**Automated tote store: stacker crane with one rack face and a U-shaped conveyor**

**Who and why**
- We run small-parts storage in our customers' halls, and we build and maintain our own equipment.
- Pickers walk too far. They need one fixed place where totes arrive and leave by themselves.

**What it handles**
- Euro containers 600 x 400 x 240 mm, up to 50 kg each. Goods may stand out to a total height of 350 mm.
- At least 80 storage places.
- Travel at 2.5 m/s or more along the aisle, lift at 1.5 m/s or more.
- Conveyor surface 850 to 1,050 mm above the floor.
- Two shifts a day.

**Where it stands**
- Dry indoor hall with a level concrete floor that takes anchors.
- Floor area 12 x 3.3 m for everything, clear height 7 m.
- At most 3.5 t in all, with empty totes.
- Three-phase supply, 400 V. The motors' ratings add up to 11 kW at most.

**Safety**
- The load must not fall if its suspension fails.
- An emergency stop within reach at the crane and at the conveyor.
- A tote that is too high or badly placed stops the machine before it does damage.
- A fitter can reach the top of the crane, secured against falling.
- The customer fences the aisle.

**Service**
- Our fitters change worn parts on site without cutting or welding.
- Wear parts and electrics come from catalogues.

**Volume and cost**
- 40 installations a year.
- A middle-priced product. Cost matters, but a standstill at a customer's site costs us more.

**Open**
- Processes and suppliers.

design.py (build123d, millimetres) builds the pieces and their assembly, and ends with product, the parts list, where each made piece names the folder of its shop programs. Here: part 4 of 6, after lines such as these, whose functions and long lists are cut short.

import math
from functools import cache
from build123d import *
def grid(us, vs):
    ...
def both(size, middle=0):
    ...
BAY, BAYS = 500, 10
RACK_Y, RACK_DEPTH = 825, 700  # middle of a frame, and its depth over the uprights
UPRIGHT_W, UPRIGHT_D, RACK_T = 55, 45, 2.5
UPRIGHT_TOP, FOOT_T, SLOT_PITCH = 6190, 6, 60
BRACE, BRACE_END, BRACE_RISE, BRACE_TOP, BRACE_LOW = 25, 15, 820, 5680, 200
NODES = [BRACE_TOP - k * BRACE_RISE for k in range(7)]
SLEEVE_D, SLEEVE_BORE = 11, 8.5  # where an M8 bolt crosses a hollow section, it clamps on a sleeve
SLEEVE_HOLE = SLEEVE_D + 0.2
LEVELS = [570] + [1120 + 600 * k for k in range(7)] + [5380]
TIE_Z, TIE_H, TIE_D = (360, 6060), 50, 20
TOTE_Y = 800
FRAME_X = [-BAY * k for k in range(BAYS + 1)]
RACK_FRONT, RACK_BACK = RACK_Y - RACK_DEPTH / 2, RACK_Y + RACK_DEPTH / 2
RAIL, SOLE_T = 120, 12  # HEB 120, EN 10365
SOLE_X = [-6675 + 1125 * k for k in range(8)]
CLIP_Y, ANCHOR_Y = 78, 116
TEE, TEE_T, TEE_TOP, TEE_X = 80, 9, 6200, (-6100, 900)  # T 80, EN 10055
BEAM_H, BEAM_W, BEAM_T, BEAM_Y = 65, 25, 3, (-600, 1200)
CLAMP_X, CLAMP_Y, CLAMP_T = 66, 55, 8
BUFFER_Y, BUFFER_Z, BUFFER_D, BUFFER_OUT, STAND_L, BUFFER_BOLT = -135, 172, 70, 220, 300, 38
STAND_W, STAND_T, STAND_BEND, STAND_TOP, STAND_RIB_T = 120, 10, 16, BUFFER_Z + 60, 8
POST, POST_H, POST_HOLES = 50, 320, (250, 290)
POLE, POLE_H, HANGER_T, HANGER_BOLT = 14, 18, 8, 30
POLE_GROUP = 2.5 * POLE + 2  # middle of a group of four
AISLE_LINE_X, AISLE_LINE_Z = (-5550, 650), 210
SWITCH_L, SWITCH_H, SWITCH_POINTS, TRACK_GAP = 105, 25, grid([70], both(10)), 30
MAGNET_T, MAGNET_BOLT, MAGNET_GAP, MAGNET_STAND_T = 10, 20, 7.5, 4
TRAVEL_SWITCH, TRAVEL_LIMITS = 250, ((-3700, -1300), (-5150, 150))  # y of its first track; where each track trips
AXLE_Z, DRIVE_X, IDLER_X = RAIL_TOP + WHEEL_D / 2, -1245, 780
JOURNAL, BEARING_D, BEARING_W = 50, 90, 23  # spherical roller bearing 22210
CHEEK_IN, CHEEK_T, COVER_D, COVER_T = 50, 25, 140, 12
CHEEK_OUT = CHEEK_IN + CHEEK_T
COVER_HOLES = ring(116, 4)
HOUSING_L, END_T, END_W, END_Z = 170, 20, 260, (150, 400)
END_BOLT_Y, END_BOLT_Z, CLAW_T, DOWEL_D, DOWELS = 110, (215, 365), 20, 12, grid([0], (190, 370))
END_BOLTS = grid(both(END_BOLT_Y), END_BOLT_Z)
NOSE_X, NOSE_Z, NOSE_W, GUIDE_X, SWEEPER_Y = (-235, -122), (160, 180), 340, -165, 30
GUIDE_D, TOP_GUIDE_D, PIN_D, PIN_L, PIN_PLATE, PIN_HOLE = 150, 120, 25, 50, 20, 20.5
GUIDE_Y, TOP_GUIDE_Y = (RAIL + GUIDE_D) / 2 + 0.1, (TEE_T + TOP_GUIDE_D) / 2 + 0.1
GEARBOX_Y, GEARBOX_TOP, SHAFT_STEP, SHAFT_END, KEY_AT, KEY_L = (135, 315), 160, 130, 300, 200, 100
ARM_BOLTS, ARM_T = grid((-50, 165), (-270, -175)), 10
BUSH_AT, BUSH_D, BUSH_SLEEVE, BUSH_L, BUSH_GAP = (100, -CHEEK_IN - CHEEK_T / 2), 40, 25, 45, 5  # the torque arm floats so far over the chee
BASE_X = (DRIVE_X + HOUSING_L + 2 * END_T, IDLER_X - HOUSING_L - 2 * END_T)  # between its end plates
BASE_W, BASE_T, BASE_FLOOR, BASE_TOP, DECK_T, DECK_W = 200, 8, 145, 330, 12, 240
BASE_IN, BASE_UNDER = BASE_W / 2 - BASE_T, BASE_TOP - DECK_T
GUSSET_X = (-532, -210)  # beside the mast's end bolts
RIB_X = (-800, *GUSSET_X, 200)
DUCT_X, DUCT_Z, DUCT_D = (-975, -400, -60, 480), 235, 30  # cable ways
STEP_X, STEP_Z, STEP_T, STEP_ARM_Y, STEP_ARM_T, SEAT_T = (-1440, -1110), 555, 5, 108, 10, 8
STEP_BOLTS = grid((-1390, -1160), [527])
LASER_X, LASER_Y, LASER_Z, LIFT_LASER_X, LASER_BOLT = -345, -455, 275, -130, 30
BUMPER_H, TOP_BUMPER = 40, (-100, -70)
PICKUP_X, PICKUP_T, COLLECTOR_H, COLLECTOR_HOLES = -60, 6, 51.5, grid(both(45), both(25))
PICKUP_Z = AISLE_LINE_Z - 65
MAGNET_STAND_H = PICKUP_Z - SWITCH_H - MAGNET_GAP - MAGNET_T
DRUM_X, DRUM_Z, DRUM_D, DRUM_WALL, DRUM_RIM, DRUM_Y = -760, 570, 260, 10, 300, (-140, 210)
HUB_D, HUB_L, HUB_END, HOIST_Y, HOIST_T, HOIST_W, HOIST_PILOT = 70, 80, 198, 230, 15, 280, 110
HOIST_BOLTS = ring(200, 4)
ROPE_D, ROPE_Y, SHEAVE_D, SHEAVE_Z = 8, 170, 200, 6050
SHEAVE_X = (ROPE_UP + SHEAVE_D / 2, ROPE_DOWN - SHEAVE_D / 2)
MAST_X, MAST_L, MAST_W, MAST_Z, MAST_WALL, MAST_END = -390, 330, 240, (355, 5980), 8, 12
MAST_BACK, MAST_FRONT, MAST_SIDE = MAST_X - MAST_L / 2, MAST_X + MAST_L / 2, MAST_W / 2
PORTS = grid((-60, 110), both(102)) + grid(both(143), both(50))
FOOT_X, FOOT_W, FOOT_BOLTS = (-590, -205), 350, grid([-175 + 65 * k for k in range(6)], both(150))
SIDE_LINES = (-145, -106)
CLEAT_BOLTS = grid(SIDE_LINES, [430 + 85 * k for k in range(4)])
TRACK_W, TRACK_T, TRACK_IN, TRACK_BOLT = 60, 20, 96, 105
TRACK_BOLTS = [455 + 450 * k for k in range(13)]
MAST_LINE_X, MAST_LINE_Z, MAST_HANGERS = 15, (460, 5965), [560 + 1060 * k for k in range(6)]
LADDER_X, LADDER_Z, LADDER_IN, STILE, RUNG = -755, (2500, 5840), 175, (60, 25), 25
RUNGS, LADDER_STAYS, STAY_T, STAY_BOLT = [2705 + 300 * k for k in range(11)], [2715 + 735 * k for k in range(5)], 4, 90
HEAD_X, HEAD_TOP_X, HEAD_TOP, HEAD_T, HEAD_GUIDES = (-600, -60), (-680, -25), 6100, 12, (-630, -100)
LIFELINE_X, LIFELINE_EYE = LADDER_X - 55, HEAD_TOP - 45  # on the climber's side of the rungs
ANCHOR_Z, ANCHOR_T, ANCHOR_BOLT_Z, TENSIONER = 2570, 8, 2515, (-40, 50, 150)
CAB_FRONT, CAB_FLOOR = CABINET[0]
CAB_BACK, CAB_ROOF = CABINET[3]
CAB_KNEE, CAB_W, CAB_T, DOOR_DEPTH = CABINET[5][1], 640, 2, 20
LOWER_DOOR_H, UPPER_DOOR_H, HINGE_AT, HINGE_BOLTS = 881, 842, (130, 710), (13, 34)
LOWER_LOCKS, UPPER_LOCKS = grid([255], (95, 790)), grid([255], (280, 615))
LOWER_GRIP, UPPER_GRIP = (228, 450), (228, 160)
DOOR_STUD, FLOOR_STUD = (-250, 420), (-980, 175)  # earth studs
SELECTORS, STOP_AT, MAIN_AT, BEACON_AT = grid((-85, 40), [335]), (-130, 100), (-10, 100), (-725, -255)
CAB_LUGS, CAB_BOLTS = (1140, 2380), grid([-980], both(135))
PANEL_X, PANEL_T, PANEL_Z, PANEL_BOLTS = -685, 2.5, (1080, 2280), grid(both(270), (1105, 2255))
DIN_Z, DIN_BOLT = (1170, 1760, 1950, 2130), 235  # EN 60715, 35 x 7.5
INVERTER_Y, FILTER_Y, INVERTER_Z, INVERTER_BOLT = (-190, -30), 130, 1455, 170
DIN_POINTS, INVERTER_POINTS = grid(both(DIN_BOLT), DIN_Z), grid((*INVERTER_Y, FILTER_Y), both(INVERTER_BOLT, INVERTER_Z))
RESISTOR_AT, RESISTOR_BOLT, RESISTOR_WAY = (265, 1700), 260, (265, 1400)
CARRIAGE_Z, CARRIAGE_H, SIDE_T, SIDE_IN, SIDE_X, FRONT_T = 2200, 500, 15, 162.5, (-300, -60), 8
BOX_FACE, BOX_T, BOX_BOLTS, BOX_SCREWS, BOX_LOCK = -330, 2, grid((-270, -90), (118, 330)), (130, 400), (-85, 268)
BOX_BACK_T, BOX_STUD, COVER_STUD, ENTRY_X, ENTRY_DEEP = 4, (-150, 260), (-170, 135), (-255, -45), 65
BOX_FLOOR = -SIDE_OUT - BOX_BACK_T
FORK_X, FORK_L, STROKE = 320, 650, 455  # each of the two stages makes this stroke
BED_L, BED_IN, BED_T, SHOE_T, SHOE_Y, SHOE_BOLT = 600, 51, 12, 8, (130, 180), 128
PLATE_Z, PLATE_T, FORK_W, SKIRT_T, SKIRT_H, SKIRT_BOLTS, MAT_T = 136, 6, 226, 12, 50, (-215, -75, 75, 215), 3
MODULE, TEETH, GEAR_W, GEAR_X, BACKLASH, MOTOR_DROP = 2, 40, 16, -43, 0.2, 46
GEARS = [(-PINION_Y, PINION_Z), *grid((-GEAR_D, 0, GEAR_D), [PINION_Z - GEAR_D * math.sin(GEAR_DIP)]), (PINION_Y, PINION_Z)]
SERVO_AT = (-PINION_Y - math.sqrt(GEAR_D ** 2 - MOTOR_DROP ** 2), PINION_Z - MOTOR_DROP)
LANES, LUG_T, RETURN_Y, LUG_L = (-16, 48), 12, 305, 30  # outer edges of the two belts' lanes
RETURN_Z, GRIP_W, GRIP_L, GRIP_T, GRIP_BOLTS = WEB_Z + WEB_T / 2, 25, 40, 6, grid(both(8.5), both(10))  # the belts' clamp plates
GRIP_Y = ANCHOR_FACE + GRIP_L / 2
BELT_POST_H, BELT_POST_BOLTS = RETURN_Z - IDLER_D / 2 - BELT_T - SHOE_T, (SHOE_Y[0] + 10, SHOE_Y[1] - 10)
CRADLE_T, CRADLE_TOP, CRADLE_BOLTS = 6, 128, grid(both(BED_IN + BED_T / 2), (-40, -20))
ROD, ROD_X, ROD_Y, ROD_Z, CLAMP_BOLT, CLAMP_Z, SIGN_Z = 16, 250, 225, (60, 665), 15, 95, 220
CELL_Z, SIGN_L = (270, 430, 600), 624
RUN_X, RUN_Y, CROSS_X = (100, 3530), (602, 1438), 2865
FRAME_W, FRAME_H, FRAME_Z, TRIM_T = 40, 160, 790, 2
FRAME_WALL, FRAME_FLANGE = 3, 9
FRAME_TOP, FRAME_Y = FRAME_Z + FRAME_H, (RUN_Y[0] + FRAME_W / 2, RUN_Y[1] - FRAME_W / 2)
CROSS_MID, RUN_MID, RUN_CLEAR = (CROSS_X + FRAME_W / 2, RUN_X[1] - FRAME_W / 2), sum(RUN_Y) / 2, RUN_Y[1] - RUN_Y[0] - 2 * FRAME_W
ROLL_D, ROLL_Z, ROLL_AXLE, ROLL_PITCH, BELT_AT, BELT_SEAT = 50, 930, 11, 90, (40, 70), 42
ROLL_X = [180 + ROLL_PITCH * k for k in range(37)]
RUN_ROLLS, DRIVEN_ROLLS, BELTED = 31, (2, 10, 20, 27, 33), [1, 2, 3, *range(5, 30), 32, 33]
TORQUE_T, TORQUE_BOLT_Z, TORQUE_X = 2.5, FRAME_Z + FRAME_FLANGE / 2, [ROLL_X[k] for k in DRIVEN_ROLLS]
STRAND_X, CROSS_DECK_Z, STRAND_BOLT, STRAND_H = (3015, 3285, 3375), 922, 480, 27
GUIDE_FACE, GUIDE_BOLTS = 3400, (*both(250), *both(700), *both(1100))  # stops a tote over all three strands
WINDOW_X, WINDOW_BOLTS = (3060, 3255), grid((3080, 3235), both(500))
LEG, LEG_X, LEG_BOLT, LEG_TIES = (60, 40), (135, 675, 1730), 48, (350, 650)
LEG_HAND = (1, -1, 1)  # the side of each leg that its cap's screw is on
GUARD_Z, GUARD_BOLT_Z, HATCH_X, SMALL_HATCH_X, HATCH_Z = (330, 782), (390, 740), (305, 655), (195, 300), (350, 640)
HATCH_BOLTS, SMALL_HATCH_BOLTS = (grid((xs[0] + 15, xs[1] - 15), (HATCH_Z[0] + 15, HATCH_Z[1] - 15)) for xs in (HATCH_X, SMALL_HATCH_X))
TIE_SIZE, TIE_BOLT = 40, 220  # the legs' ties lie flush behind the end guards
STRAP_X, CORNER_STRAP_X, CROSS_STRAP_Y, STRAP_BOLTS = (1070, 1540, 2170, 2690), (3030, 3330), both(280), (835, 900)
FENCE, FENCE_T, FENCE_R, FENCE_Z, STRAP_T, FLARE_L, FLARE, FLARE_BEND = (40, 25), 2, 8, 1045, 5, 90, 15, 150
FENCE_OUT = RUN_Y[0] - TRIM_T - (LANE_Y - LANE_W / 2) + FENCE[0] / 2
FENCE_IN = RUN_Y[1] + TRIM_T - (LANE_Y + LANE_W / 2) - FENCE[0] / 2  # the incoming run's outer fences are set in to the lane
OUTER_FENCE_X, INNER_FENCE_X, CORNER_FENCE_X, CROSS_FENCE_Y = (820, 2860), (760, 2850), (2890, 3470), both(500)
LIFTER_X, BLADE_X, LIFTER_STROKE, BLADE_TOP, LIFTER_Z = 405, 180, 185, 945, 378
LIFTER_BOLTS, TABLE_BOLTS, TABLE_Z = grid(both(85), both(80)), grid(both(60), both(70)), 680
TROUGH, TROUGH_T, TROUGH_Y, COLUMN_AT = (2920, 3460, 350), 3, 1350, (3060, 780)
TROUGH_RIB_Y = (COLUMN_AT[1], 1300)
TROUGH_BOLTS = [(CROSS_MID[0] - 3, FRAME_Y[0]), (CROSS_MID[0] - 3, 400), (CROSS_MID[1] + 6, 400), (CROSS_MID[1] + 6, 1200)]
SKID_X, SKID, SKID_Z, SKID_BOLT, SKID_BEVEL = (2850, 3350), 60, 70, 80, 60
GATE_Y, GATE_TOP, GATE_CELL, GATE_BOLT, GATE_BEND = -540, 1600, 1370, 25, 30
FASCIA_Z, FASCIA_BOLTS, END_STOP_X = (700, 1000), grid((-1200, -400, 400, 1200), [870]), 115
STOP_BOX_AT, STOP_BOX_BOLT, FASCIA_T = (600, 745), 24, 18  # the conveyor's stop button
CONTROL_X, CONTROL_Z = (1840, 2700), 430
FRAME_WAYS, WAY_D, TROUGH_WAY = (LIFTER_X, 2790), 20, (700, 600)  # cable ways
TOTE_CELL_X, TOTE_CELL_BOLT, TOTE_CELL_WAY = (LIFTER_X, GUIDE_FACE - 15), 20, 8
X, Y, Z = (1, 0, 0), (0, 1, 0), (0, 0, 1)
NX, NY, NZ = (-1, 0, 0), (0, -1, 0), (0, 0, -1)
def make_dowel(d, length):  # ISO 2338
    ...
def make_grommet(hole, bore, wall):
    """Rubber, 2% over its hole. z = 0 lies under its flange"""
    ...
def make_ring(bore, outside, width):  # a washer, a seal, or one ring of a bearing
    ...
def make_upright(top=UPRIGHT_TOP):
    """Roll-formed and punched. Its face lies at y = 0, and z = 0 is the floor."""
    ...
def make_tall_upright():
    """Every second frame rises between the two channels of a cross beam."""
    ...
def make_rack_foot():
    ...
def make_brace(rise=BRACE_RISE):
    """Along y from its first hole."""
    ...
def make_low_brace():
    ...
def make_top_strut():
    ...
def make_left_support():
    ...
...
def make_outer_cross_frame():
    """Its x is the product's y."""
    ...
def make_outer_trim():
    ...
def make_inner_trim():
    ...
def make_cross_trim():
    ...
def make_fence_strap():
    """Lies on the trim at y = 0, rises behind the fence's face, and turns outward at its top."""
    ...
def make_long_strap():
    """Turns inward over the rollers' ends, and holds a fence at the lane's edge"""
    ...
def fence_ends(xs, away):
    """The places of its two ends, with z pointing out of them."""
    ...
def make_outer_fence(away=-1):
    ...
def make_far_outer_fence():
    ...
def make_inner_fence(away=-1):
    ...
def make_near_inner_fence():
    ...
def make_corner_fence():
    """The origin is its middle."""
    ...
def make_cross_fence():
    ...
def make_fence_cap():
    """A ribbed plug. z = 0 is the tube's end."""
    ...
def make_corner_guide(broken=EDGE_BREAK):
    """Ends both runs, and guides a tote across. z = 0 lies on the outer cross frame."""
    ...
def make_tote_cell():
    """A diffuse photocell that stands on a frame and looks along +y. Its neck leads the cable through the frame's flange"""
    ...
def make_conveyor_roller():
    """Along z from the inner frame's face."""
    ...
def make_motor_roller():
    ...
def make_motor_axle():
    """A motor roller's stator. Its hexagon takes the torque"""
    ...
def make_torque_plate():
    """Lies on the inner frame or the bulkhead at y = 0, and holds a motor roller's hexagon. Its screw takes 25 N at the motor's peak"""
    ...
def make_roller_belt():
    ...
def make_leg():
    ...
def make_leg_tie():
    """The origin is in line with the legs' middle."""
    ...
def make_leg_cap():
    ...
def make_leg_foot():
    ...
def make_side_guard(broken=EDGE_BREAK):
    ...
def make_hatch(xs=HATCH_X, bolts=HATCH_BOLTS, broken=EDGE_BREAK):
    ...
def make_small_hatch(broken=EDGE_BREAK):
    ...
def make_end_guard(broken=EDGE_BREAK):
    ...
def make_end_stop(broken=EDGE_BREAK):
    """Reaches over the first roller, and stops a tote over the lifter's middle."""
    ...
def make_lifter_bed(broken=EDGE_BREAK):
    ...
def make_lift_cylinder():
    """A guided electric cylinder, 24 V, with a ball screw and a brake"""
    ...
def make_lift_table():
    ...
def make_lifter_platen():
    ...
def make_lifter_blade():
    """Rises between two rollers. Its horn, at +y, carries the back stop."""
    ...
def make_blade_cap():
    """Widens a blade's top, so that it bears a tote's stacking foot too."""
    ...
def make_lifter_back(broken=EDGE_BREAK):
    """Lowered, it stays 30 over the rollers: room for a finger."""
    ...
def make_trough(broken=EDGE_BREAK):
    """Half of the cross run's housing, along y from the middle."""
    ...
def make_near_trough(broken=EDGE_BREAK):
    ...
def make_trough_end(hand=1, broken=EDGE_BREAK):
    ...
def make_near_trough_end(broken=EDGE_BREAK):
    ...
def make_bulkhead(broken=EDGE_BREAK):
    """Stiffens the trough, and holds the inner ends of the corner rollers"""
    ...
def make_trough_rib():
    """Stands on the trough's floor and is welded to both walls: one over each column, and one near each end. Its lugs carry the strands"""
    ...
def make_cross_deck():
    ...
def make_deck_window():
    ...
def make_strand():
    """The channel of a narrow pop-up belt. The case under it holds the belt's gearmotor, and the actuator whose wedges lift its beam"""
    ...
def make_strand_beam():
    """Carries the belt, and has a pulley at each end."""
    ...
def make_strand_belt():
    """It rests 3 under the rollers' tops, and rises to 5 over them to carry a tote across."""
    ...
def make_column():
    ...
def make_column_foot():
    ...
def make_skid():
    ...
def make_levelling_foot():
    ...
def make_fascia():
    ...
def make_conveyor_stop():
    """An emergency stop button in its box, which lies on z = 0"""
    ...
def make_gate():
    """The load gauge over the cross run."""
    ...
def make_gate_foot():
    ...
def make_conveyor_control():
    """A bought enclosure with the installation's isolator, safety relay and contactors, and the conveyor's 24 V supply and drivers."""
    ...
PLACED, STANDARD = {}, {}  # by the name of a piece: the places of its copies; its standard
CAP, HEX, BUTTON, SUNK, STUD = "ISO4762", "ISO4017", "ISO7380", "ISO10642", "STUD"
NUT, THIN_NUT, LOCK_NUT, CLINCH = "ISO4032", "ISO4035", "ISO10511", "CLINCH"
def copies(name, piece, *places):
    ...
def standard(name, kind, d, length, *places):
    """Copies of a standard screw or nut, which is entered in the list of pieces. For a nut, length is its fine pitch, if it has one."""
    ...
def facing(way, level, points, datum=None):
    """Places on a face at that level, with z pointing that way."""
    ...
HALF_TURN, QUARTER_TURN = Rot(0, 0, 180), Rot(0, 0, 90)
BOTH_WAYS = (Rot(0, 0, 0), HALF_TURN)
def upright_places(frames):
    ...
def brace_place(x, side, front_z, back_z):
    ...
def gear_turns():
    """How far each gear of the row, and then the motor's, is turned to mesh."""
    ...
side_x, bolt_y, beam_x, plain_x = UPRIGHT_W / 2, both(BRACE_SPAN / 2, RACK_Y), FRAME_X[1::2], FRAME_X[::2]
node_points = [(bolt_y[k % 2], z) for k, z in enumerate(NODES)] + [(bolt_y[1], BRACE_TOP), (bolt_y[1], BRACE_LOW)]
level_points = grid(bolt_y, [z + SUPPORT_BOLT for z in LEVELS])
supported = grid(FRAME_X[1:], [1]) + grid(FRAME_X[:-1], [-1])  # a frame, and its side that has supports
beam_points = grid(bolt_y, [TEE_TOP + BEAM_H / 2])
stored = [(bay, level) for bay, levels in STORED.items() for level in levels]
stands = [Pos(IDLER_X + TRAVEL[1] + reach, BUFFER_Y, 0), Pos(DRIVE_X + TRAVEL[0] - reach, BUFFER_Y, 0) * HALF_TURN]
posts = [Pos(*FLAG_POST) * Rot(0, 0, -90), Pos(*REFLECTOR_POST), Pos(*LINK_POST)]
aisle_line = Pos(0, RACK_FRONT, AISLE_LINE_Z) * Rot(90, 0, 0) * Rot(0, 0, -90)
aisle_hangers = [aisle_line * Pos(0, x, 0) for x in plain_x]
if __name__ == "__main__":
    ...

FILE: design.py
    magnet_stands = [Pos(PICKUP_X + x, TRAVEL_SWITCH + k * TRACK_GAP, 0) * QUARTER_TURN for k, xs in enumerate(TRAVEL_LIMITS) for x in xs]
    # Crane
    units = [Pos(DRIVE_X, 0, 0), Pos(IDLER_X, 0, 0) * HALF_TURN]
    axles = [u * Pos(0, 0, AXLE_Z) * Rot(90, 0, 0) for u in units]
    cheek_faces = [a * turn * Pos(0, 0, CHEEK_OUT) for a in axles for turn in (Rot(0, 0, 0), Rot(180, 0, 0))]
    wheel_bearings = [face * Pos(0, 0, -CHEEK_T) for face in cheek_faces]
    guides = [p for u in units for p in facing(NZ, NOSE_Z[0], grid([GUIDE_X], both(GUIDE_Y)), u)]
    top_guides = facing(Z, HEAD_TOP, grid(HEAD_GUIDES, both(TOP_GUIDE_Y)))
    drum = Pos(DRUM_X, 0, DRUM_Z) * Rot(-90, 0, 0)
    arm_bush = Pos(DRIVE_X, 0, AXLE_Z + GEARBOX_TOP) * Pos(*BUSH_AT)
    jacks = [p for u in units for way in (NY, Y) for p in facing(way, way[1] * NOSE_W / 2, [(GUIDE_X, sum(NOSE_Z) / 2)], u)]
    floor_magnets, mast_magnets = [p * Pos(0, 0, MAGNET_STAND_H) for p in magnet_stands], facing(Y, MAST_SIDE, lift_magnets())
    lifeline_foot = Pos(LIFELINE_X, 0, ANCHOR_Z)
    sheaves = facing(Y, MAST_SIDE + PIN_PLATE, grid(SHEAVE_X, [SHEAVE_Z]))
    mast = Pos(MAST_X, 0, 0)
    mast_line = Pos(MAST_X + MAST_LINE_X, -MAST_SIDE, 0) * Rot(90, 0, 0)
    mast_hangers = [mast_line * Pos(0, z, 0) for z in MAST_HANGERS]
    collectors = [aisle_line * Pos(0, PICKUP_X, 0), mast_line * Pos(0, CARRIAGE_Z + 255, 0)]
    lasers = [Pos(LASER_X, LASER_Y, LASER_Z) * Rot(0, 90, 0) * QUARTER_TURN, Pos(LIFT_LASER_X, 0, BASE_TOP)]
    doors = door_places()
    hinges = [d * Pos(-CAB_W / 2, 0, z) for d in doors for z in HINGE_AT]
    grips = [d * Pos(x, 0, z) for d, (x, z) in zip(doors, (LOWER_GRIP, UPPER_GRIP))]
    locks = facing(NY, 0, LOWER_LOCKS, doors[0]) + facing(NY, 0, UPPER_LOCKS, doors[1])
    controls = facing(NY, 0, SELECTORS + [STOP_AT, MAIN_AT], doors[1])
    beacon = Pos(*BEACON_AT, CAB_ROOF)
    behind_panel = Pos(0, 0, -CAB_T) * Rot(180, 0, 0)
    panel_face = PANEL_X - PANEL_T
    # Carriage and fork
    car = Pos(0, 0, CARRIAGE_Z)
    earths = [(facing(Z, CAB_FLOOR + CAB_T, [FLOOR_STUD])[0], CAB_T), *[(p, CAB_T) for d in doors for p in facing(Y, CAB_T, [DOOR_STUD], d)],
              (facing(NY, BOX_FLOOR, [BOX_STUD], car)[0], BOX_BACK_T), (facing(Y, BOX_FACE + BOX_T, [COVER_STUD], car)[0], BOX_T)]
    box_lock = facing(NY, BOX_FACE, [BOX_LOCK], car)[0]
    fork = Pos(FORK_X, 0, CARRIAGE_Z)
    bed_out, skirt_in, cradle_out = BED_IN + BED_T, FORK_W / 2 - SKIRT_T, BED_L / 2 + CRADLE_T
    turns = gear_turns()
    gears = [p * Rot(0, 0, turn) for p, turn in zip(facing(X, GEAR_X, GEARS + [SERVO_AT], fork), turns)]
    servo_shaft = gears[-1] * Pos(0, 0, -bed_out - GEAR_X)
    belt_posts = [fork * Pos(x, 0, SHOE_T) * BOTH_WAYS[y < 0] for x, y in anchor_places()]
    belt_clamps, deck_anchors = [p * Pos(0, GRIP_Y, BELT_POST_H) for p in belt_posts], [fork * Pos(x, y, PLATE_Z) for x, y in anchor_places()]
    idlers = [facing((way, 0, 0), edge + way * LUG_T, [(way * RETURN_Y, RETURN_Z)], fork)[0] * BOTH_WAYS[way < 0] for edge, way in zip(LANES, (1, -1))]
    rods = [fork * Pos(x, y, 0) for y in both(ROD_Y) for x in both(ROD_X)]
    cells = [(0, z) for z in CELL_Z] + [(2, CELL_Z[-1])]  # post and height
    # Conveyor
    legs = [Pos(x, side * y, 0) * BOTH_WAYS[hand < 0] for side in both(1) for x, hand in zip(LEG_X, LEG_HAND) for y in FRAME_Y]
    guard_faces = [(-RUN_Y[1], -1), (-RUN_Y[0], 1), (RUN_Y[0], -1), (RUN_Y[1], 1)]  # y of each frame's trimmed face, and the way it looks
    end_bolts = [(side * y, z) for side in both(1) for y, z in grid(FRAME_Y, [z + 20 for z in GUARD_BOLT_Z]) + grid(both(TIE_BOLT, RUN_MID), LEG_TIES)]
    straps = [Pos(x, y + look * TRIM_T, 0) * BOTH_WAYS[look > 0] for y, look in guard_faces[:-1] for x in STRAP_X + CORNER_STRAP_X * (abs(y) == RUN_Y[1])]
    long_straps = [Pos(x, RUN_Y[1] + TRIM_T, 0) * HALF_TURN for x in STRAP_X + CORNER_STRAP_X]
    straps += [Pos(CROSS_X - TRIM_T, y, 0) * Rot(0, 0, -90) for y in CROSS_STRAP_Y]
    roll_face = RUN_Y[0] + FRAME_W
    lifters = [Pos(LIFTER_X, -RUN_MID, 0) * HALF_TURN, Pos(LIFTER_X, RUN_MID, 0)]
    tables = [lifters[0] * Pos(0, 0, LIFTER_STROKE), lifters[1]]
    fence_z, skid_top = FENCE_Z + FENCE[1] / 2, SKID_Z + SKID
    fence_y = (-RUN_Y[1] - TRIM_T - FENCE_OUT, *both(RUN_Y[0] - TRIM_T - FENCE_OUT), RUN_Y[1] + TRIM_T - FENCE_IN)
    fences = [Pos(0, y, fence_z) for y in fence_y]
    corner_fences = [Pos(sum(CORNER_FENCE_X) / 2, y, fence_z) * BOTH_WAYS[y < 0] for y in fence_y[::3]]
    cross_fence = Pos(CROSS_X - TRIM_T - FENCE_OUT, 0, fence_z) * QUARTER_TURN
    flared = [*zip(fences, (OUTER_FENCE_X, INNER_FENCE_X, INNER_FENCE_X, OUTER_FENCE_X), (-1, 1, -1, 1)),
              *[(p, both((CORNER_FENCE_X[1] - CORNER_FENCE_X[0]) / 2), 1) for p in corner_fences], (cross_fence, CROSS_FENCE_Y, 1)]
    tote_cells = [Pos(x, y, FRAME_TOP) * BOTH_WAYS[y > 0] for y in both(FRAME_Y[1]) for x in TOTE_CELL_X]
    torque_plates = [Pos(x, y, 0) * BOTH_WAYS[y < 0] for y in both(roll_face) for x in TORQUE_X]
    strands = [Pos(x, 0, CROSS_DECK_Z) for x in STRAND_X]
    idle_rolls = [k for k in range(len(ROLL_X)) if k not in DRIVEN_ROLLS]

    def roll_places(which):
        return [p for way, side in ((NY, -1), (Y, 1)) for p in facing(way, side * roll_face, [(ROLL_X[k], ROLL_Z) for k in which])]

    def on_din_rail(rail, *ys):
        return facing(NX, panel_face, grid(ys, [DIN_Z[rail]]))

    def on_both_sides(level, points, datum=None, axis="y"):
        """On the two faces at -level and +level, looking outward."""
        ways = {"x": (NX, X), "y": (NY, Y)}[axis]
        return facing(ways[0], -level, points, datum) + facing(ways[1], level, points, datum)

    def on_each(places, way, level, points):
        return [p for place in places for p in facing(way, level, points, place)]

    assembly = Compound(children=[
        # ---- Rack
        *copies("Rack foot", make_rack_foot(), upright_places(plain_x), upright_places(beam_x)),  # Rack foot

        *copies("Upright", make_upright(), upright_places(plain_x)),  # Upright
        *copies("Tall upright", make_tall_upright(), upright_places(beam_x)),  # Tall upright
        *copies("Brace", make_brace(), [brace_place(x, side, NODES[k], NODES[k + side]) for side, ks in ((1, (0, 2, 4)), (-1, (2, 4, 6))) for x in FRAME_X for k in ks]),  # Brace
        *copies("Low brace", make_low_brace(), [brace_place(x, 1, NODES[-1], BRACE_LOW) for x in FRAME_X]),  # Low brace
        *copies("Top strut", make_top_strut(), [brace_place(x, -1, BRACE_TOP, BRACE_TOP) for x in FRAME_X]),  # Top strut
        *copies("Brace spacer", make_ring(SLEEVE_HOLE, 16, BRACE), *[facing(X, x, node_points[-2:-1]) + facing(NX, x, node_points[-1:]) for x in FRAME_X]),  # Brace spacer
        *copies("Upright sleeve", make_ring(SLEEVE_BORE, SLEEVE_D, UPRIGHT_W), *[facing(X, x - side_x, node_points + beam_points * (x in beam_x)) for x in FRAME_X]),  # Upright sleeve
        *standard("Brace bolt", HEX, 8, 65, *[facing(NX, x - side_x, node_points) for x in FRAME_X]),  # Brace bolt
        *standard("Brace nut", LOCK_NUT, 8, None, *[facing(X, x + side_x, node_points) for x in FRAME_X]),  # Brace nut
        *copies("Left support", make_left_support(), [Pos(x + side_x, RACK_Y, z) for x in FRAME_X[1:] for z in LEVELS]),  # Left support
        *copies("Right support", make_right_support(), [Pos(x - side_x, RACK_Y, z) for x in FRAME_X[:-1] for z in LEVELS]),  # Right support
        *standard("Support bolt", HEX, 6, 12, *[facing((way, 0, 0), x + way * (side_x + RACK_T), level_points) for x, way in supported]),  # Support bolt
        *standard("Support nut", NUT, 6, None, *[facing((-way, 0, 0), x + way * (side_x - RACK_T), level_points) for x, way in supported]),  # Support nut
        *copies("Rack tie", make_rack_tie(), [Pos(0, RACK_FRONT, z) for z in TIE_Z], [Pos(0, RACK_BACK, z) * Rot(180, 0, 0) for z in TIE_Z]),  # Rack tie
        *standard("Tie bolt", HEX, 8, 16, on_both_sides(RACK_DEPTH / 2 + RACK_T, grid(FRAME_X, TIE_Z), Pos(0, RACK_Y, 0))),  # Tie bolt
        *standard("Tie nut", NUT, 8, None, facing(Y, RACK_FRONT + RACK_T, grid(FRAME_X, TIE_Z)), facing(NY, RACK_BACK - RACK_T, grid(FRAME_X, TIE_Z))),  # Tie nut
        *copies("Cross beam", make_cross_beam(), [Pos(x + side_x, 0, TEE_TOP) for x in beam_x]),  # Cross beam
        *copies("Left cross beam", make_left_cross_beam(), [Pos(x - side_x, 0, TEE_TOP) for x in beam_x]),  # Left cross beam
        *standard("Beam bolt", HEX, 8, 70, *[facing(NX, x - side_x - BEAM_T, beam_points) for x in beam_x]),  # Beam bolt
        *standard("Beam nut", NUT, 8, None, *[facing(X, x + side_x + BEAM_T, beam_points) for x in beam_x]),  # Beam nut
        *copies("Tote", make_tote(), [Pos(-BAY * (bay + 0.5), TOTE_Y, LEVELS[level]) for bay, level in stored]),  # Tote
        # ---- Rails, buffers, posts and the aisle's conductor line
        *copies("Top rail", make_top_rail(), Pos(0, 0, TEE_TOP)),  # Top rail
        *copies("Clamp plate", make_clamp_plate(), [Pos(x, 0, TEE_TOP + BEAM_H) for x in beam_x]),  # Clamp plate
        *copies("Clamp bar", make_clamp_bar(), [Pos(x, 0, TEE_TOP) * turn * Pos(0, CLAMP_Y, 0) for x in beam_x for turn in BOTH_WAYS]),  # Clamp bar
        *standard("Clamp bolt", HEX, 10, 90, on_each(PLACED["Clamp plate"], Z, CLAMP_T, grid(both(CLAMP_X), both(CLAMP_Y)))),  # Clamp bolt
        *copies("Sole plate", make_sole_plate(), [Pos(x, 0, 0) for x in SOLE_X]),  # Sole plate
        *copies("Floor rail", make_floor_rail(), Pos(0, 0, SOLE_T)),  # Floor rail
        *copies("Rail clip", make_rail_clip(), [Pos(x, 0, SOLE_T) * turn * Pos(0, CLIP_Y, 0) for x in SOLE_X for turn in BOTH_WAYS]),  # Rail clip
        *standard("Clip bolt", HEX, 12, 30, on_each(PLACED["Rail clip"], Z, 20, [(0, 0)])),  # Clip bolt
        *copies("Buffer stand", make_buffer_stand(), stands),  # Buffer stand
        *copies("Stand rib", make_stand_rib(), [s * Pos(0, y, 0) for s in stands for y in both((STAND_W - STAND_RIB_T) / 2)]),  # Stand rib
        *copies("Hydraulic buffer", make_hydraulic_buffer(), on_each(stands, NX, 0, [(0, BUFFER_Z)])),  # Hydraulic buffer
        *standard("Buffer screw", CAP, 10, 25, on_each(stands, NX, -14, grid(both(BUFFER_BOLT), both(BUFFER_BOLT, BUFFER_Z)))),  # Buffer screw
        *copies("Post foot", make_post_foot(), [Pos(p.position) for p in posts]),  # Post foot
        *copies("Post", make_post(), posts),  # Post
        *copies("Reflector", make_reflector(), [p * Pos(-POST / 2, 0, 0) for p in posts[:2]]),  # Reflector
        *copies("Fixed data link", make_data_link(), posts[2] * Pos(-POST / 2, 0, 0)),  # Fixed data link
        *standard("Post screw", CAP, 5, 12, on_each(posts, NX, -POST / 2 - 7, grid([0], POST_HOLES))),  # Post screw
        *copies("Aisle hanger", make_hanger(), aisle_hangers),  # Aisle hanger
        *standard("Aisle hanger screw", SUNK, 8, 20, on_each(aisle_hangers, Z, HANGER_T, grid(both(HANGER_BOLT), [0]))),  # Aisle hanger screw
        *standard("Aisle hanger nut", NUT, 8, None, on_each(aisle_hangers, NZ, -RACK_T, grid(both(HANGER_BOLT), [0]))),  # Aisle hanger nut
        *copies("Aisle conductor", make_conductor(4, AISLE_LINE_X[1] - AISLE_LINE_X[0]), [aisle_line * Pos(x, AISLE_LINE_X[0], HANGER_T) for x in both(POLE_GROUP)]),  # Aisle conductor
        *copies("Aisle earth bar", make_conductor(1, AISLE_LINE_X[1] - AISLE_LINE_X[0]), aisle_line * Pos(0, AISLE_LINE_X[0], HANGER_T)),  # Aisle earth bar
        *copies("Magnet stand", make_magnet_stand(), magnet_stands),  # Magnet stand
        *copies("Limit magnet", make_limit_magnet(), floor_magnets),  # Limit magnet
        *standard("Sensor screw", SUNK, 5, 16, on_each(floor_magnets, Z, MAGNET_T, grid([0], both(MAGNET_BOLT)))),  # Sensor screw
        # ---- Conveyor
        *copies("Leg foot", make_leg_foot(), legs),  # Leg foot
        *copies("Leg", make_leg(), legs),  # Leg
        *copies("Leg cap", make_leg_cap(), [p * Pos(0, 0, FRAME_Z) for p in legs]),  # Leg cap
        *copies("Leg tie", make_leg_tie(), [Pos(x, y, z) * BOTH_WAYS[hand < 0] for y in both(RUN_MID) for x, hand in zip(LEG_X, LEG_HAND) for z in LEG_TIES]),  # Leg tie
        *copies("Levelling foot", make_levelling_foot(), [Pos(x, y, 0) for y in both(COLUMN_AT[1]) for x in (SKID_X[0] + 25, SKID_X[1] - 25)]),  # Levelling foot
        *standard("Levelling nut", NUT, 12, None, on_each(PLACED["Levelling foot"], NZ, SKID_Z, [(0, 0)])),  # Levelling nut
        *copies("Skid", make_skid(), [Pos(0, y, SKID_Z + SKID / 2) for y in both(COLUMN_AT[1])]),  # Skid
        *copies("Column foot", make_column_foot(), [Pos(COLUMN_AT[0], y, skid_top) for y in both(COLUMN_AT[1])]),  # Column foot
        *copies("Column", make_column(), [Pos(COLUMN_AT[0], y, 0) for y in both(COLUMN_AT[1])]),  # Column
        *standard("Skid screw", HEX, 8, 16, on_each(PLACED["Column foot"], Z, 6, grid(both(SKID_BOLT), [0]))),  # Skid screw
        *copies("Trough", make_trough(), Pos()),  # Trough
        *copies("Near trough", make_near_trough(), Pos()),  # Near trough
        *copies("Trough end", make_trough_end(), Pos()),  # Trough end
        *copies("Near trough end", make_near_trough_end(), Pos()),  # Near trough end
        *copies("Bulkhead", make_bulkhead(), [Pos(0, y, 0) for y in both(roll_face - 2)]),  # Bulkhead
        *copies("Trough rib", make_trough_rib(), [Pos(0, side * y, 0) for side in both(1) for y in TROUGH_RIB_Y]),  # Trough rib
        *copies("Cross deck", make_cross_deck(), Pos()),  # Cross deck
        *copies("Outer frame", make_outer_frame(), Pos(0, -RUN_Y[1], 0)),  # Outer frame
        *copies("Far outer frame", make_far_outer_frame(), Pos(0, RUN_Y[1], 0)),  # Far outer frame
        *copies("Inner frame", make_inner_frame(), Pos(0, RUN_Y[0], 0)),  # Inner frame
        *copies("Near inner frame", make_near_inner_frame(), Pos(0, -RUN_Y[0], 0)),  # Near inner frame
        *copies("Inner cross frame", make_inner_cross_frame(), Pos(CROSS_X, 0, 0) * Rot(0, 0, -90)),  # Inner cross frame
        *copies("Outer cross frame", make_outer_cross_frame(), Pos(RUN_X[1], 0, 0) * QUARTER_TURN),  # Outer cross frame
        *standard("Leg screw", CAP, 6, 16, on_each(legs, NZ, FRAME_Z - FOOT_T, [(LEG_BOLT, 0)])),  # Leg screw
        *standard("Trough screw", CAP, 6, 12, facing(NZ, FRAME_Z - TROUGH_T, [(x, side * y) for side in both(1) for x, y in TROUGH_BOLTS + grid(CORNER_STRAP_X, [FRAME_Y[1] + 4])])),  # Trough screw
        *copies("Conveyor roller", make_conveyor_roller(), roll_places(idle_rolls)),  # Conveyor roller
        *copies("Motor roller", make_motor_roller(), roll_places(DRIVEN_ROLLS)),  # Motor roller
        *copies("Motor axle", make_motor_axle(), roll_places(DRIVEN_ROLLS)),  # Motor axle
        *copies("Torque plate", make_torque_plate(), torque_plates),  # Torque plate
        *standard("Torque plate screw", BUTTON, 4, 12, on_each(torque_plates, Y, TORQUE_T, [(0, TORQUE_BOLT_Z)])),  # Torque plate screw
        *copies("Roller belt", make_roller_belt(), [Pos(ROLL_X[k], side * (roll_face + BELT_AT[k % 2]), ROLL_Z) for side in both(1) for k in BELTED]),  # Roller belt
        *copies("Strand", make_strand(), strands),  # Strand
        *copies("Strand beam", make_strand_beam(), strands),  # Strand beam
        *copies("Strand belt", make_strand_belt(), strands),  # Strand belt
        *standard("Strand screw", BUTTON, 4, 8, on_each(PLACED["Strand"], Z, 4, grid([22], both(STRAND_BOLT)))),  # Strand screw
        *copies("Deck window", make_deck_window(), Pos(0, 0, CROSS_DECK_Z)),  # Deck window
        *standard("Window screw", BUTTON, 4, 12, facing(Z, CROSS_DECK_Z + 8, WINDOW_BOLTS)),  # Window screw
        *copies("Outer trim", make_outer_trim(), [Pos(0, y, 0) for y in both(RUN_Y[1] + TRIM_T / 2)]),  # Outer trim
        *copies("Inner trim", make_inner_trim(), [Pos(0, y, 0) for y in both(RUN_Y[0] - TRIM_T / 2)]),  # Inner trim
        *copies("Cross trim", make_cross_trim(), Pos(CROSS_X - TRIM_T / 2, 0, 0) * QUARTER_TURN),  # Cross trim
        *copies("Fence strap", make_fence_strap(), straps),  # Fence strap
        *copies("Long strap", make_long_strap(), long_straps),  # Long strap
        *standard("Strap screw", BUTTON, 6, 16, on_each(straps + long_straps, NY, -STRAP_T, grid([0], STRAP_BOLTS))),  # Strap screw
        *copies("Outer fence", make_outer_fence(), fences[0]),  # Outer fence
        *copies("Near inner fence", make_near_inner_fence(), fences[1]),  # Near inner fence
        *copies("Inner fence", make_inner_fence(), fences[2]),  # Inner fence
        *copies("Far outer fence", make_far_outer_fence(), fences[3]),  # Far outer fence
        *copies("Corner fence", make_corner_fence(), corner_fences),  # Corner fence
        *copies("Cross fence", make_cross_fence(), cross_fence),  # Cross fence
        *copies("Fence cap", make_fence_cap(), [place * end for place, xs, away in flared for end in fence_ends(xs, away)]),  # Fence cap
        *standard("Fence screw", BUTTON, 5, 8, on_each(straps, Z, FENCE_Z + FENCE_T, [(0, -FENCE_OUT)]), on_each(long_straps, Z, FENCE_Z + FENCE_T, [(0, FENCE_IN)])),  # Fence screw
        *copies("Corner guide", make_corner_guide(), Pos(0, 0, FRAME_TOP)),  # Corner guide
        *copies("Tote cell", make_tote_cell(), tote_cells),  # Tote cell
        *standard("Frame screw", BUTTON, 6, 12, facing(Z, FRAME_TOP + 3, grid(CROSS_MID[1:], GUIDE_BOLTS)), on_each(tote_cells, Z, 3, grid(both(TOTE_CELL_BOLT), [0]))),  # Frame screw
        *copies("End stop", make_end_stop(), [Pos(0, y, FRAME_TOP) for y in both(RUN_MID)]),  # End stop
        *standard("End stop screw", BUTTON, 6, 12, facing(Z, FRAME_TOP + 3, [(END_STOP_X, side * y) for side in both(1) for y in FRAME_Y])),  # End stop screw
        *copies("Fascia", make_fascia(), Pos(RUN_X[1], 0, 0)),  # Fascia
        *standard("Fascia screw", BUTTON, 6, 30, facing(X, RUN_X[1] + FASCIA_T, FASCIA_BOLTS)),  # Fascia screw
        *copies("Conveyor stop", make_conveyor_stop(), facing(X, RUN_X[1] + FASCIA_T, [STOP_BOX_AT])),  # Conveyor stop
        *standard("Switch screw", CAP, 5, 25, on_each(PLACED["Conveyor stop"], NZ, -FASCIA_T, grid([0], both(STOP_BOX_BOLT)))),  # Switch screw
        *copies("Side guard", make_side_guard(), [Pos(0, y + look, 0) for y, look in guard_faces]),  # Side guard
        *standard("Hatch nut", CLINCH, 4, None, *[facing((0, -look, 0), y, HATCH_BOLTS + SMALL_HATCH_BOLTS) for y, look in guard_faces]),  # Hatch nut
        *copies("Hatch", make_hatch(), [Pos(0, y + 3 * look, 0) for y, look in guard_faces]),  # Hatch
        *copies("Small hatch", make_small_hatch(), [Pos(0, y + 3 * look, 0) for y, look in guard_faces]),  # Small hatch
        *copies("End guard", make_end_guard(), [Pos(x, y, 0) for x in (LEG_X[0] - LEG[0] / 2 - 1, LEG_X[1] + LEG[0] / 2 + 1) for y in both(RUN_MID)]),  # End guard
        *standard("Guard screw", BUTTON, 4, 6, *[facing((0, look, 0), y + 2 * look, grid(LEG_X[:2], GUARD_BOLT_Z)) for y, look in guard_faces]),  # Guard screw
        *standard("Guard screw", BUTTON, 4, 6, *[facing((look, 0, 0), x + look * (LEG[0] / 2 + 2), end_bolts) for x, look in zip(LEG_X, both(1))]),  # Guard screw
        *standard("Hatch screw", BUTTON, 4, 8, *[facing((0, look, 0), y + 4 * look, HATCH_BOLTS + SMALL_HATCH_BOLTS) for y, look in guard_faces]),  # Hatch screw
        *copies("Gate foot", make_gate_foot(), [Pos(x, GATE_Y, FRAME_TOP) for x in CROSS_MID]),  # Gate foot
        *standard("Gate screw", BUTTON, 6, 16, on_each(PLACED["Gate foot"], Z, 6, grid([0], both(GATE_BOLT)))),  # Gate screw
        *copies("Gate", make_gate(), Pos(0, GATE_Y, 0)),  # Gate
        *copies("Gate photocell", make_photocell(), Pos(CROSS_MID[0], GATE_Y, GATE_CELL)),  # Gate photocell
        *copies("Gate reflector", make_cell_reflector(), Pos(CROSS_MID[1], GATE_Y, GATE_CELL) * HALF_TURN),  # Gate reflector
        *copies("Conveyor control", make_conveyor_control(), Pos(0, RUN_Y[0], 0)),  # Conveyor control
        *copies("Frame grommet", make_grommet(WAY_D, 15, FRAME_FLANGE), facing(NZ, FRAME_Z, [(x, y) for y in both(FRAME_Y[0]) for x in FRAME_WAYS] + grid(FRAME_WAYS[1:], both(FRAME_Y[1])))),  # Frame grommet
        *copies("Trough grommet", make_grommet(DUCT_D, 26, TROUGH_T), facing(NX, TROUGH[0], grid(both(TROUGH_WAY[0]), TROUGH_WAY[1:]))),  # Trough grommet
        *standard("Control screw", CAP, 6, 12, facing(NZ, FRAME_Z - 4, grid((CONTROL_X[0] - 15, CONTROL_X[1] + 15), FRAME_Y[:1]))),  # Control screw
        *copies("Lifter bed", make_lifter_bed(), lifters),  # Lifter bed
        *standard("Lifter bed screw", CAP, 4, 12, on_each(lifters, Z, LIFTER_Z, grid([x - LIFTER_X for x in LEG_X[:2]], both(90)))),  # Lifter bed screw
        *copies("Lift cylinder", make_lift_cylinder(), lifters),  # Lift cylinder
        *standard("Cylinder screw", CAP, 8, 20, on_each(lifters, Z, LIFTER_Z + 12, LIFTER_BOLTS)),  # Cylinder screw
        *copies("Lift table", make_lift_table(), tables),  # Lift table
        *copies("Lifter platen", make_lifter_platen(), tables),  # Lifter platen
        *copies("Lifter blade", make_lifter_blade(), [t * Pos(x, 0, 0) for t in tables for x in both(BLADE_X)]),  # Lifter blade
        *copies("Blade cap", make_blade_cap(), PLACED["Lifter blade"]),  # Blade cap
        *copies("Lifter back", make_lifter_back(), tables),  # Lifter back
        *standard("Platen screw", HEX, 8, 20, on_each(tables, Z, TABLE_Z + 6, TABLE_BOLTS)),  # Platen screw
        # ---- Base
        *copies("Base bottom", make_base_bottom(), Pos(0, 0, BASE_FLOOR)),  # Base bottom
        *copies("Base rib", make_base_rib(), [Pos(x, 0, 0) for x in RIB_X]),  # Base rib
        *copies("Base side", make_base_side(), Pos(0, -BASE_W / 2, 0), Pos(0, BASE_IN, 0)),  # Base side
        *copies("Base end", make_base_end(), Pos(BASE_X[0] - END_T, 0, 0), Pos(BASE_X[1], 0, 0)),  # Base end
        *copies("Base top", make_base_top(), Pos(0, 0, BASE_TOP)),  # Base top
        *copies("Base gusset", make_base_gusset(), [Pos(x, 0, 0) * turn for turn in BOTH_WAYS[::-1] for x in GUSSET_X]),  # Base gusset
        *copies("Hoist plate", make_hoist_plate(), Pos(DRUM_X, HOIST_Y, DRUM_Z)),  # Hoist plate
        *copies("Hoist gusset", make_hoist_gusset(), [Pos(x, HOIST_Y - HOIST_T, BASE_TOP) for x in both(HOIST_W / 2 - 14, DRUM_X)]),  # Hoist gusset
        *copies("Step arm", make_step_arm(), Pos(0, -STEP_ARM_Y - STEP_ARM_T, 0), Pos(0, STEP_ARM_Y, 0)),  # Step arm
        *copies("Cabinet seat", make_cabinet_seat(), Pos(0, 0, CAB_FLOOR)),  # Cabinet seat
        *copies("Laser arm", make_laser_arm(), Pos(LASER_X, 0, 0)),  # Laser arm
        *copies("Laser strut", make_laser_strut(), Pos(LASER_X, 0, LASER_Z - 4)),  # Laser strut
        *copies("Pickup bracket", make_pickup_bracket(), Pos(PICKUP_X, 0, 0)),  # Pickup bracket
        *copies("Base grommet", make_grommet(DUCT_D, 26, BASE_T), on_both_sides(BASE_W / 2, grid(DUCT_X[1:], [DUCT_Z]))),  # Base grommet
        *copies("Step", make_step(), Pos()),  # Step
        *standard("Step screw", BUTTON, 8, 16, on_both_sides(STEP_ARM_Y + STEP_ARM_T + STEP_T, STEP_BOLTS)),  # Step screw
        *copies("Laser", make_laser(), lasers),  # Laser
        *standard("Laser screw", CAP, 5, 12, on_each(lasers, Z, 5, grid(both(LASER_BOLT), [0]))),  # Laser screw
        *copies("Bumper", make_bumper(), Pos(0, 0, BASE_TOP), facing(NZ, MAST_Z[1], [TOP_BUMPER])),  # Bumper
        *copies("Aisle collector", make_collector(), collectors[0]),  # Aisle collector
        *copies("Limit switch", make_limit_switch(), Pos(PICKUP_X, TRAVEL_SWITCH, PICKUP_Z) * QUARTER_TURN * Rot(180, 0, 0)),  # Limit switch
        *standard("Pickup screw", CAP, 5, 16, facing(Z, COLLECTOR_H + PICKUP_T, COLLECTOR_HOLES, collectors[0]), on_each(PLACED["Limit switch"], NZ, -PICKUP_T, SWITCH_POINTS)),  # Pickup screw
        # ---- Wheel units
        *copies("Housing end", make_housing_end(), [u * Pos(HOUSING_L, 0, 0) for u in units]),  # Housing end
        *copies("Wheel cheek", make_wheel_cheek(), [u * Pos(0, y, 0) for u in units for y in both(CHEEK_IN + CHEEK_T / 2)]),  # Wheel cheek
        *copies("Nose plate", make_nose_plate(), units),  # Nose plate
        *copies("Housing dowel", make_dowel(DOWEL_D, 35), on_each(units, NX, HOUSING_L + 2 * END_T, DOWELS)),  # Housing dowel
        *standard("Housing bolt", CAP, 16, 60, on_each(units, NX, HOUSING_L - CLAW_T, END_BOLTS)),  # Housing bolt
        *copies("Wheel bearing outer", make_ring(70.1, BEARING_D, BEARING_W), wheel_bearings),  # Wheel bearing outer
        *copies("Seal cover", make_seal_cover(), cheek_faces[0]),  # Seal cover
        *copies("Blind cover", make_blind_cover(), cheek_faces[1:]),  # Blind cover
        *copies("Lip seal", make_ring(JOURNAL, 65.3, 8), cheek_faces[0] * Pos(0, 0, COVER_T - 8)),  # Lip seal
        *standard("Cover screw", CAP, 8, 35, on_each(cheek_faces, Z, COVER_T, COVER_HOLES)),  # Cover screw
        *copies("Rail sweeper", make_rail_sweeper(), units[0] * Pos(NOSE_X[0], 0, 0)),  # Rail sweeper
        *copies("Link bracket", make_link_bracket(), units[1] * Pos(NOSE_X[0], 0, 0)),  # Link bracket
        *standard("Sweeper screw", HEX, 8, 20, on_each(units, NX, NOSE_X[0] - 6, grid(both(SWEEPER_Y), [sum(NOSE_Z) / 2]))),  # Sweeper screw
        *copies("Data link", make_data_link(), units[1] * Pos(NOSE_X[0] - 6, 0, 0)),  # Data link
        *standard("Link screw", CAP, 5, 12, facing(NX, NOSE_X[0] - 13, grid([0], POST_HOLES), units[1])),  # Link screw
        *copies("Claw", make_claw(), [u * Pos(HOUSING_L - CLAW_T / 2, 0, 0) * turn for u in units for turn in BOTH_WAYS]),  # Claw
        *copies("Roller pin", make_roller_pin(), guides, top_guides, sheaves),  # Roller pin
        *standard("Pin nut", LOCK_NUT, 20, 1.5, on_each(PLACED["Roller pin"], NZ, -PIN_PLATE, [(0, 0)])),  # Pin nut
        *standard("Jack screw", HEX, 12, 40, [p * Pos(0, 0, 40 + GUIDE_Y + 10 - NOSE_W / 2) for p in jacks]),  # Jack screw
        *standard("Adjusting nut", NUT, 12, None, jacks),  # Adjusting nut
        *copies("Guide hub", make_guide_hub(GUIDE_D), guides),  # Guide hub
        *copies("Guide tread", make_guide_tread(GUIDE_D), guides),  # Guide tread
        *copies("Travel gearmotor", make_travel_gearmotor(), Pos(DRIVE_X, 0, AXLE_Z)),  # Travel gearmotor
        *copies("Torque arm", make_torque_arm(), Pos(DRIVE_X, 0, AXLE_Z + GEARBOX_TOP)),  # Torque arm
        *copies("Arm eye", make_arm_eye(), arm_bush),  # Arm eye
        *standard("Torque arm screw", HEX, 10, 25, on_each(PLACED["Torque arm"], Z, ARM_T, ARM_BOLTS)),  # Torque arm screw
        *copies("Arm bush", make_arm_bush(), arm_bush),  # Arm bush
        *copies("Bush sleeve", make_ring(12.2, BUSH_SLEEVE, BUSH_L), arm_bush * Pos(0, 0, -BUSH_GAP)),  # Bush sleeve
        *standard("Bush bolt", HEX, 12, 65, on_each(PLACED["Bush sleeve"], Z, BUSH_L, [(0, 0)])),  # Bush bolt
        *copies("Hoist gearmotor", make_hoist_gearmotor(), Pos(DRUM_X, HOIST_Y, DRUM_Z)),  # Hoist gearmotor
        *standard("Hoist bolt", HEX, 12, 35, on_each(PLACED["Hoist plate"], NY, -HOIST_T, HOIST_BOLTS)),  # Hoist bolt
        # ---- Mast, ladder and head
        *copies("Mast", make_mast(), mast),  # Mast
        *copies("Mast foot", make_mast_foot(), mast),  # Mast foot

        *copies("Mast cleat", make_mast_cleat(), mast * Pos(0, -MAST_SIDE - 8, 0), mast * Pos(0, MAST_SIDE, 0)),  # Mast cleat
        *standard("Port screw", SUNK, 12, 60, facing(NZ, BASE_TOP, PORTS, mast)),  # Port screw
        *standard("Cleat screw", BUTTON, 8, 16, on_both_sides(MAST_SIDE + 8, CLEAT_BOLTS, mast)),  # Cleat screw
        *standard("Foot bolt", HEX, 16, 60, facing(Z, MAST_Z[0], FOOT_BOLTS, mast)),  # Foot bolt
        *standard("Foot nut", LOCK_NUT, 16, None, facing(NZ, BASE_UNDER, FOOT_BOLTS, mast)),  # Foot nut
        *copies("Lift rail", make_lift_rail(), [Pos(MAST_FRONT + TRACK_T / 2, 0, 0) * turn * Pos(0, TRACK_IN, 0) for turn in BOTH_WAYS]),  # Lift rail
        *standard("Lift rail screw", CAP, 8, 35, facing(X, MAST_FRONT + TRACK_T, grid(both(TRACK_BOLT), TRACK_BOLTS))),  # Lift rail screw
        *copies("Mast hanger", make_hanger(), mast_hangers),  # Mast hanger
        *standard("Mast hanger screw", SUNK, 8, 16, on_each(mast_hangers, Z, HANGER_T, grid(both(HANGER_BOLT), [0]))),  # Mast hanger screw
        *copies("Mast conductor", make_conductor(4, MAST_LINE_Z[1] - MAST_LINE_Z[0]), [mast_line * Pos(x, MAST_LINE_Z[0], HANGER_T) for x in both(POLE_GROUP)]),  # Mast conductor
        *copies("Mast earth bar", make_conductor(1, MAST_LINE_Z[1] - MAST_LINE_Z[0]), mast_line * Pos(0, MAST_LINE_Z[0], HANGER_T)),  # Mast earth bar
        *copies("Limit magnet", make_limit_magnet(), mast_magnets),  # Limit magnet
        *standard("Sensor screw", SUNK, 5, 16, on_each(mast_magnets, Z, MAGNET_T, grid([0], both(MAGNET_BOLT)))),  # Sensor screw
        *copies("Stile", make_stile(), [Pos(LADDER_X, y, 0) for y in both(LADDER_IN + STILE[1] / 2)]),  # Stile
        *copies("Rung", make_rung(), [Pos(LADDER_X, 0, z) for z in RUNGS]),  # Rung
        *copies("Stile sleeve", make_ring(SLEEVE_BORE, SLEEVE_D, STILE[1]), on_both_sides(LADDER_IN, [(LADDER_X, z - 45) for z in LADDER_STAYS])),  # Stile sleeve
        *copies("Ladder stay", make_ladder_stay(), [Pos(MAST_BACK, 0, z) for z in LADDER_STAYS]),  # Ladder stay
        *standard("Stay screw", HEX, 8, 16, facing(NX, MAST_BACK - STAY_T, grid(both(STAY_BOLT), LADDER_STAYS))),  # Stay screw
        *standard("Stile bolt", HEX, 8, 40, on_both_sides(LADDER_IN + STILE[1] + STAY_T, [(LADDER_X, z - 45) for z in LADDER_STAYS])),  # Stile bolt
        *standard("Stile nut", LOCK_NUT, 8, None, on_both_sides(-LADDER_IN, [(LADDER_X, z - 45) for z in LADDER_STAYS])),  # Stile nut
        *copies("Lifeline anchor", make_lifeline_anchor(), Pos()),  # Lifeline anchor
        *standard("Lifeline screw", HEX, 8, 20, facing(NX, MAST_BACK - ANCHOR_T, grid(both(STAY_BOLT), [ANCHOR_BOLT_Z]))),  # Lifeline screw
        *copies("Lifeline tensioner", make_lifeline_tensioner(), lifeline_foot),  # Lifeline tensioner
        *standard("Adjusting nut", NUT, 12, None, lifeline_foot, facing(NZ, -ANCHOR_T, [(0, 0)], lifeline_foot)),  # Adjusting nut
        *copies("Head floor", make_head_floor(), Pos(0, 0, MAST_Z[1])),  # Head floor
        *copies("Head near side", make_head_near_side(), Pos(0, -MAST_SIDE - 8, 0)),  # Head near side
        *copies("Head far side", make_head_far_side(), Pos(0, MAST_SIDE, 0)),  # Head far side
        *copies("Roller pad", make_roller_pad(), [Pos(x, 0, HEAD_TOP) for x in HEAD_GUIDES]),  # Roller pad
        *copies("Lifeline arm", make_lifeline_arm(), Pos()),  # Lifeline arm
        *standard("Head screw", CAP, 12, 45, facing(Z, MAST_Z[1] + HEAD_T, PORTS, mast)),  # Head screw
        *copies("Top guide hub", make_guide_hub(TOP_GUIDE_D), top_guides),  # Top guide hub
        *copies("Top guide tread", make_guide_tread(TOP_GUIDE_D), top_guides),  # Top guide tread
        *copies("Sheave spacer", make_sheave_spacer(), on_each(sheaves, Z, 0, [(0, 0)]), on_each(sheaves, Z, 25, [(0, 0)])),  # Sheave spacer
        *copies("Sheave bearing inner", make_ring(PIN_D, 33.6, 15), [s * Pos(0, 0, z) for s in sheaves for z in (10, 35)]),  # Sheave bearing inner
        *copies("Sheave guard", make_sheave_guard(), [Pos(x, MAST_SIDE + PIN_PLATE + PIN_L + 6, SHEAVE_Z) for x in SHEAVE_X]),  # Sheave guard
        *standard("Sheave guard screw", BUTTON, 8, 16, on_each(sheaves, Z, PIN_L + 9, [(0, 0)])),  # Sheave guard screw
        # ---- Cabinet
        *copies("Cabinet shell", make_cabinet_shell(), Pos()),  # Cabinet shell
        *copies("Cabinet near side", make_cabinet_near_side(), Pos(0, -CAB_W / 2, 0)),  # Cabinet near side
        *copies("Cabinet far side", make_cabinet_far_side(), Pos(0, CAB_W / 2, 0)),  # Cabinet far side
        *copies("Cabinet lug", make_cabinet_lug(), [Pos(MAST_X, y, z) for y in (-MAST_SIDE - 5, MAST_SIDE) for z in CAB_LUGS]),  # Cabinet lug
        *copies("Panel boss", make_panel_boss(), facing(X, PANEL_X, PANEL_BOLTS)),  # Panel boss
        *standard("Lug screw", BUTTON, 8, 16, on_both_sides(MAST_SIDE + 5, grid(SIDE_LINES, [z + dz for z in CAB_LUGS for dz in both(55)]), mast)),  # Lug screw
        *standard("Seat screw", HEX, 8, 12, facing(Z, CAB_FLOOR + CAB_T, CAB_BOLTS)),  # Seat screw
        *copies("Mounting plate", make_mounting_plate(), Pos(PANEL_X, 0, 0)),  # Mounting plate
        *standard("Plate nut", CLINCH, 5, None, facing(X, PANEL_X, DIN_POINTS + INVERTER_POINTS)),  # Plate nut
        *standard("Plate screw", HEX, 8, 16, facing(NX, panel_face, PANEL_BOLTS)),  # Plate screw
        *copies("DIN rail", make_din_rail(), facing(NX, panel_face, grid([0], DIN_Z))),  # DIN rail
        *standard("DIN rail screw", BUTTON, 5, 8, facing(NX, panel_face - 1, DIN_POINTS)),  # DIN rail screw
        *copies("Terminal row", make_rail_device(380, 56, 45, 20), on_din_rail(0, 0)),  # Terminal row
        *copies("Breaker", make_rail_device(54, 85, 75, 3), on_din_rail(1, -120)),  # Breaker
        *copies("Small breaker", make_rail_device(54, 85, 75, 3), on_din_rail(1, -180, -60)),  # Small breaker
        *copies("Contactor", make_rail_device(55, 100, 110, 3), on_din_rail(1, 40, 105)),  # Contactor
        *copies("Control supply", make_rail_device(65, 125, 125, 4), on_din_rail(2, -160)),  # Control supply
        *copies("Safety relay", make_rail_device(45, 100, 115, 4), on_din_rail(2, -70)),  # Safety relay
        *copies("Brake relay", make_rail_device(22, 80, 75, 2), on_din_rail(2, 10, 40)),  # Brake relay
        *copies("PLC", make_rail_device(230, 100, 75, 12), on_din_rail(3, -40)),  # PLC
        *copies("Travel inverter", make_drive_case(105, INVERTER_BOLT, 240, 5), facing(NX, panel_face, [(INVERTER_Y[0], INVERTER_Z)])),  # Travel inverter
        *copies("Hoist inverter", make_drive_case(130, INVERTER_BOLT, 240, 5), facing(NX, panel_face, [(INVERTER_Y[1], INVERTER_Z)])),  # Hoist inverter
        *copies("Line filter", make_drive_case(70, INVERTER_BOLT, 130, 5), facing(NX, panel_face, [(FILTER_Y, INVERTER_Z)])),  # Line filter
        *standard("Inverter screw", CAP, 5, 10, facing(NX, panel_face - 3, INVERTER_POINTS)),  # Inverter screw
        *copies("Braking resistor", make_braking_resistor(), facing(X, CAB_BACK, [RESISTOR_AT])),  # Braking resistor
        *standard("Resistor screw", CAP, 4, 8, on_each(PLACED["Braking resistor"], Z, 3, grid(both(RESISTOR_BOLT), [0]))),  # Resistor screw
        *standard("Resistor nut", CLINCH, 4, None, on_each(PLACED["Braking resistor"], NZ, -CAB_T, grid(both(RESISTOR_BOLT), [0]))),  # Resistor nut
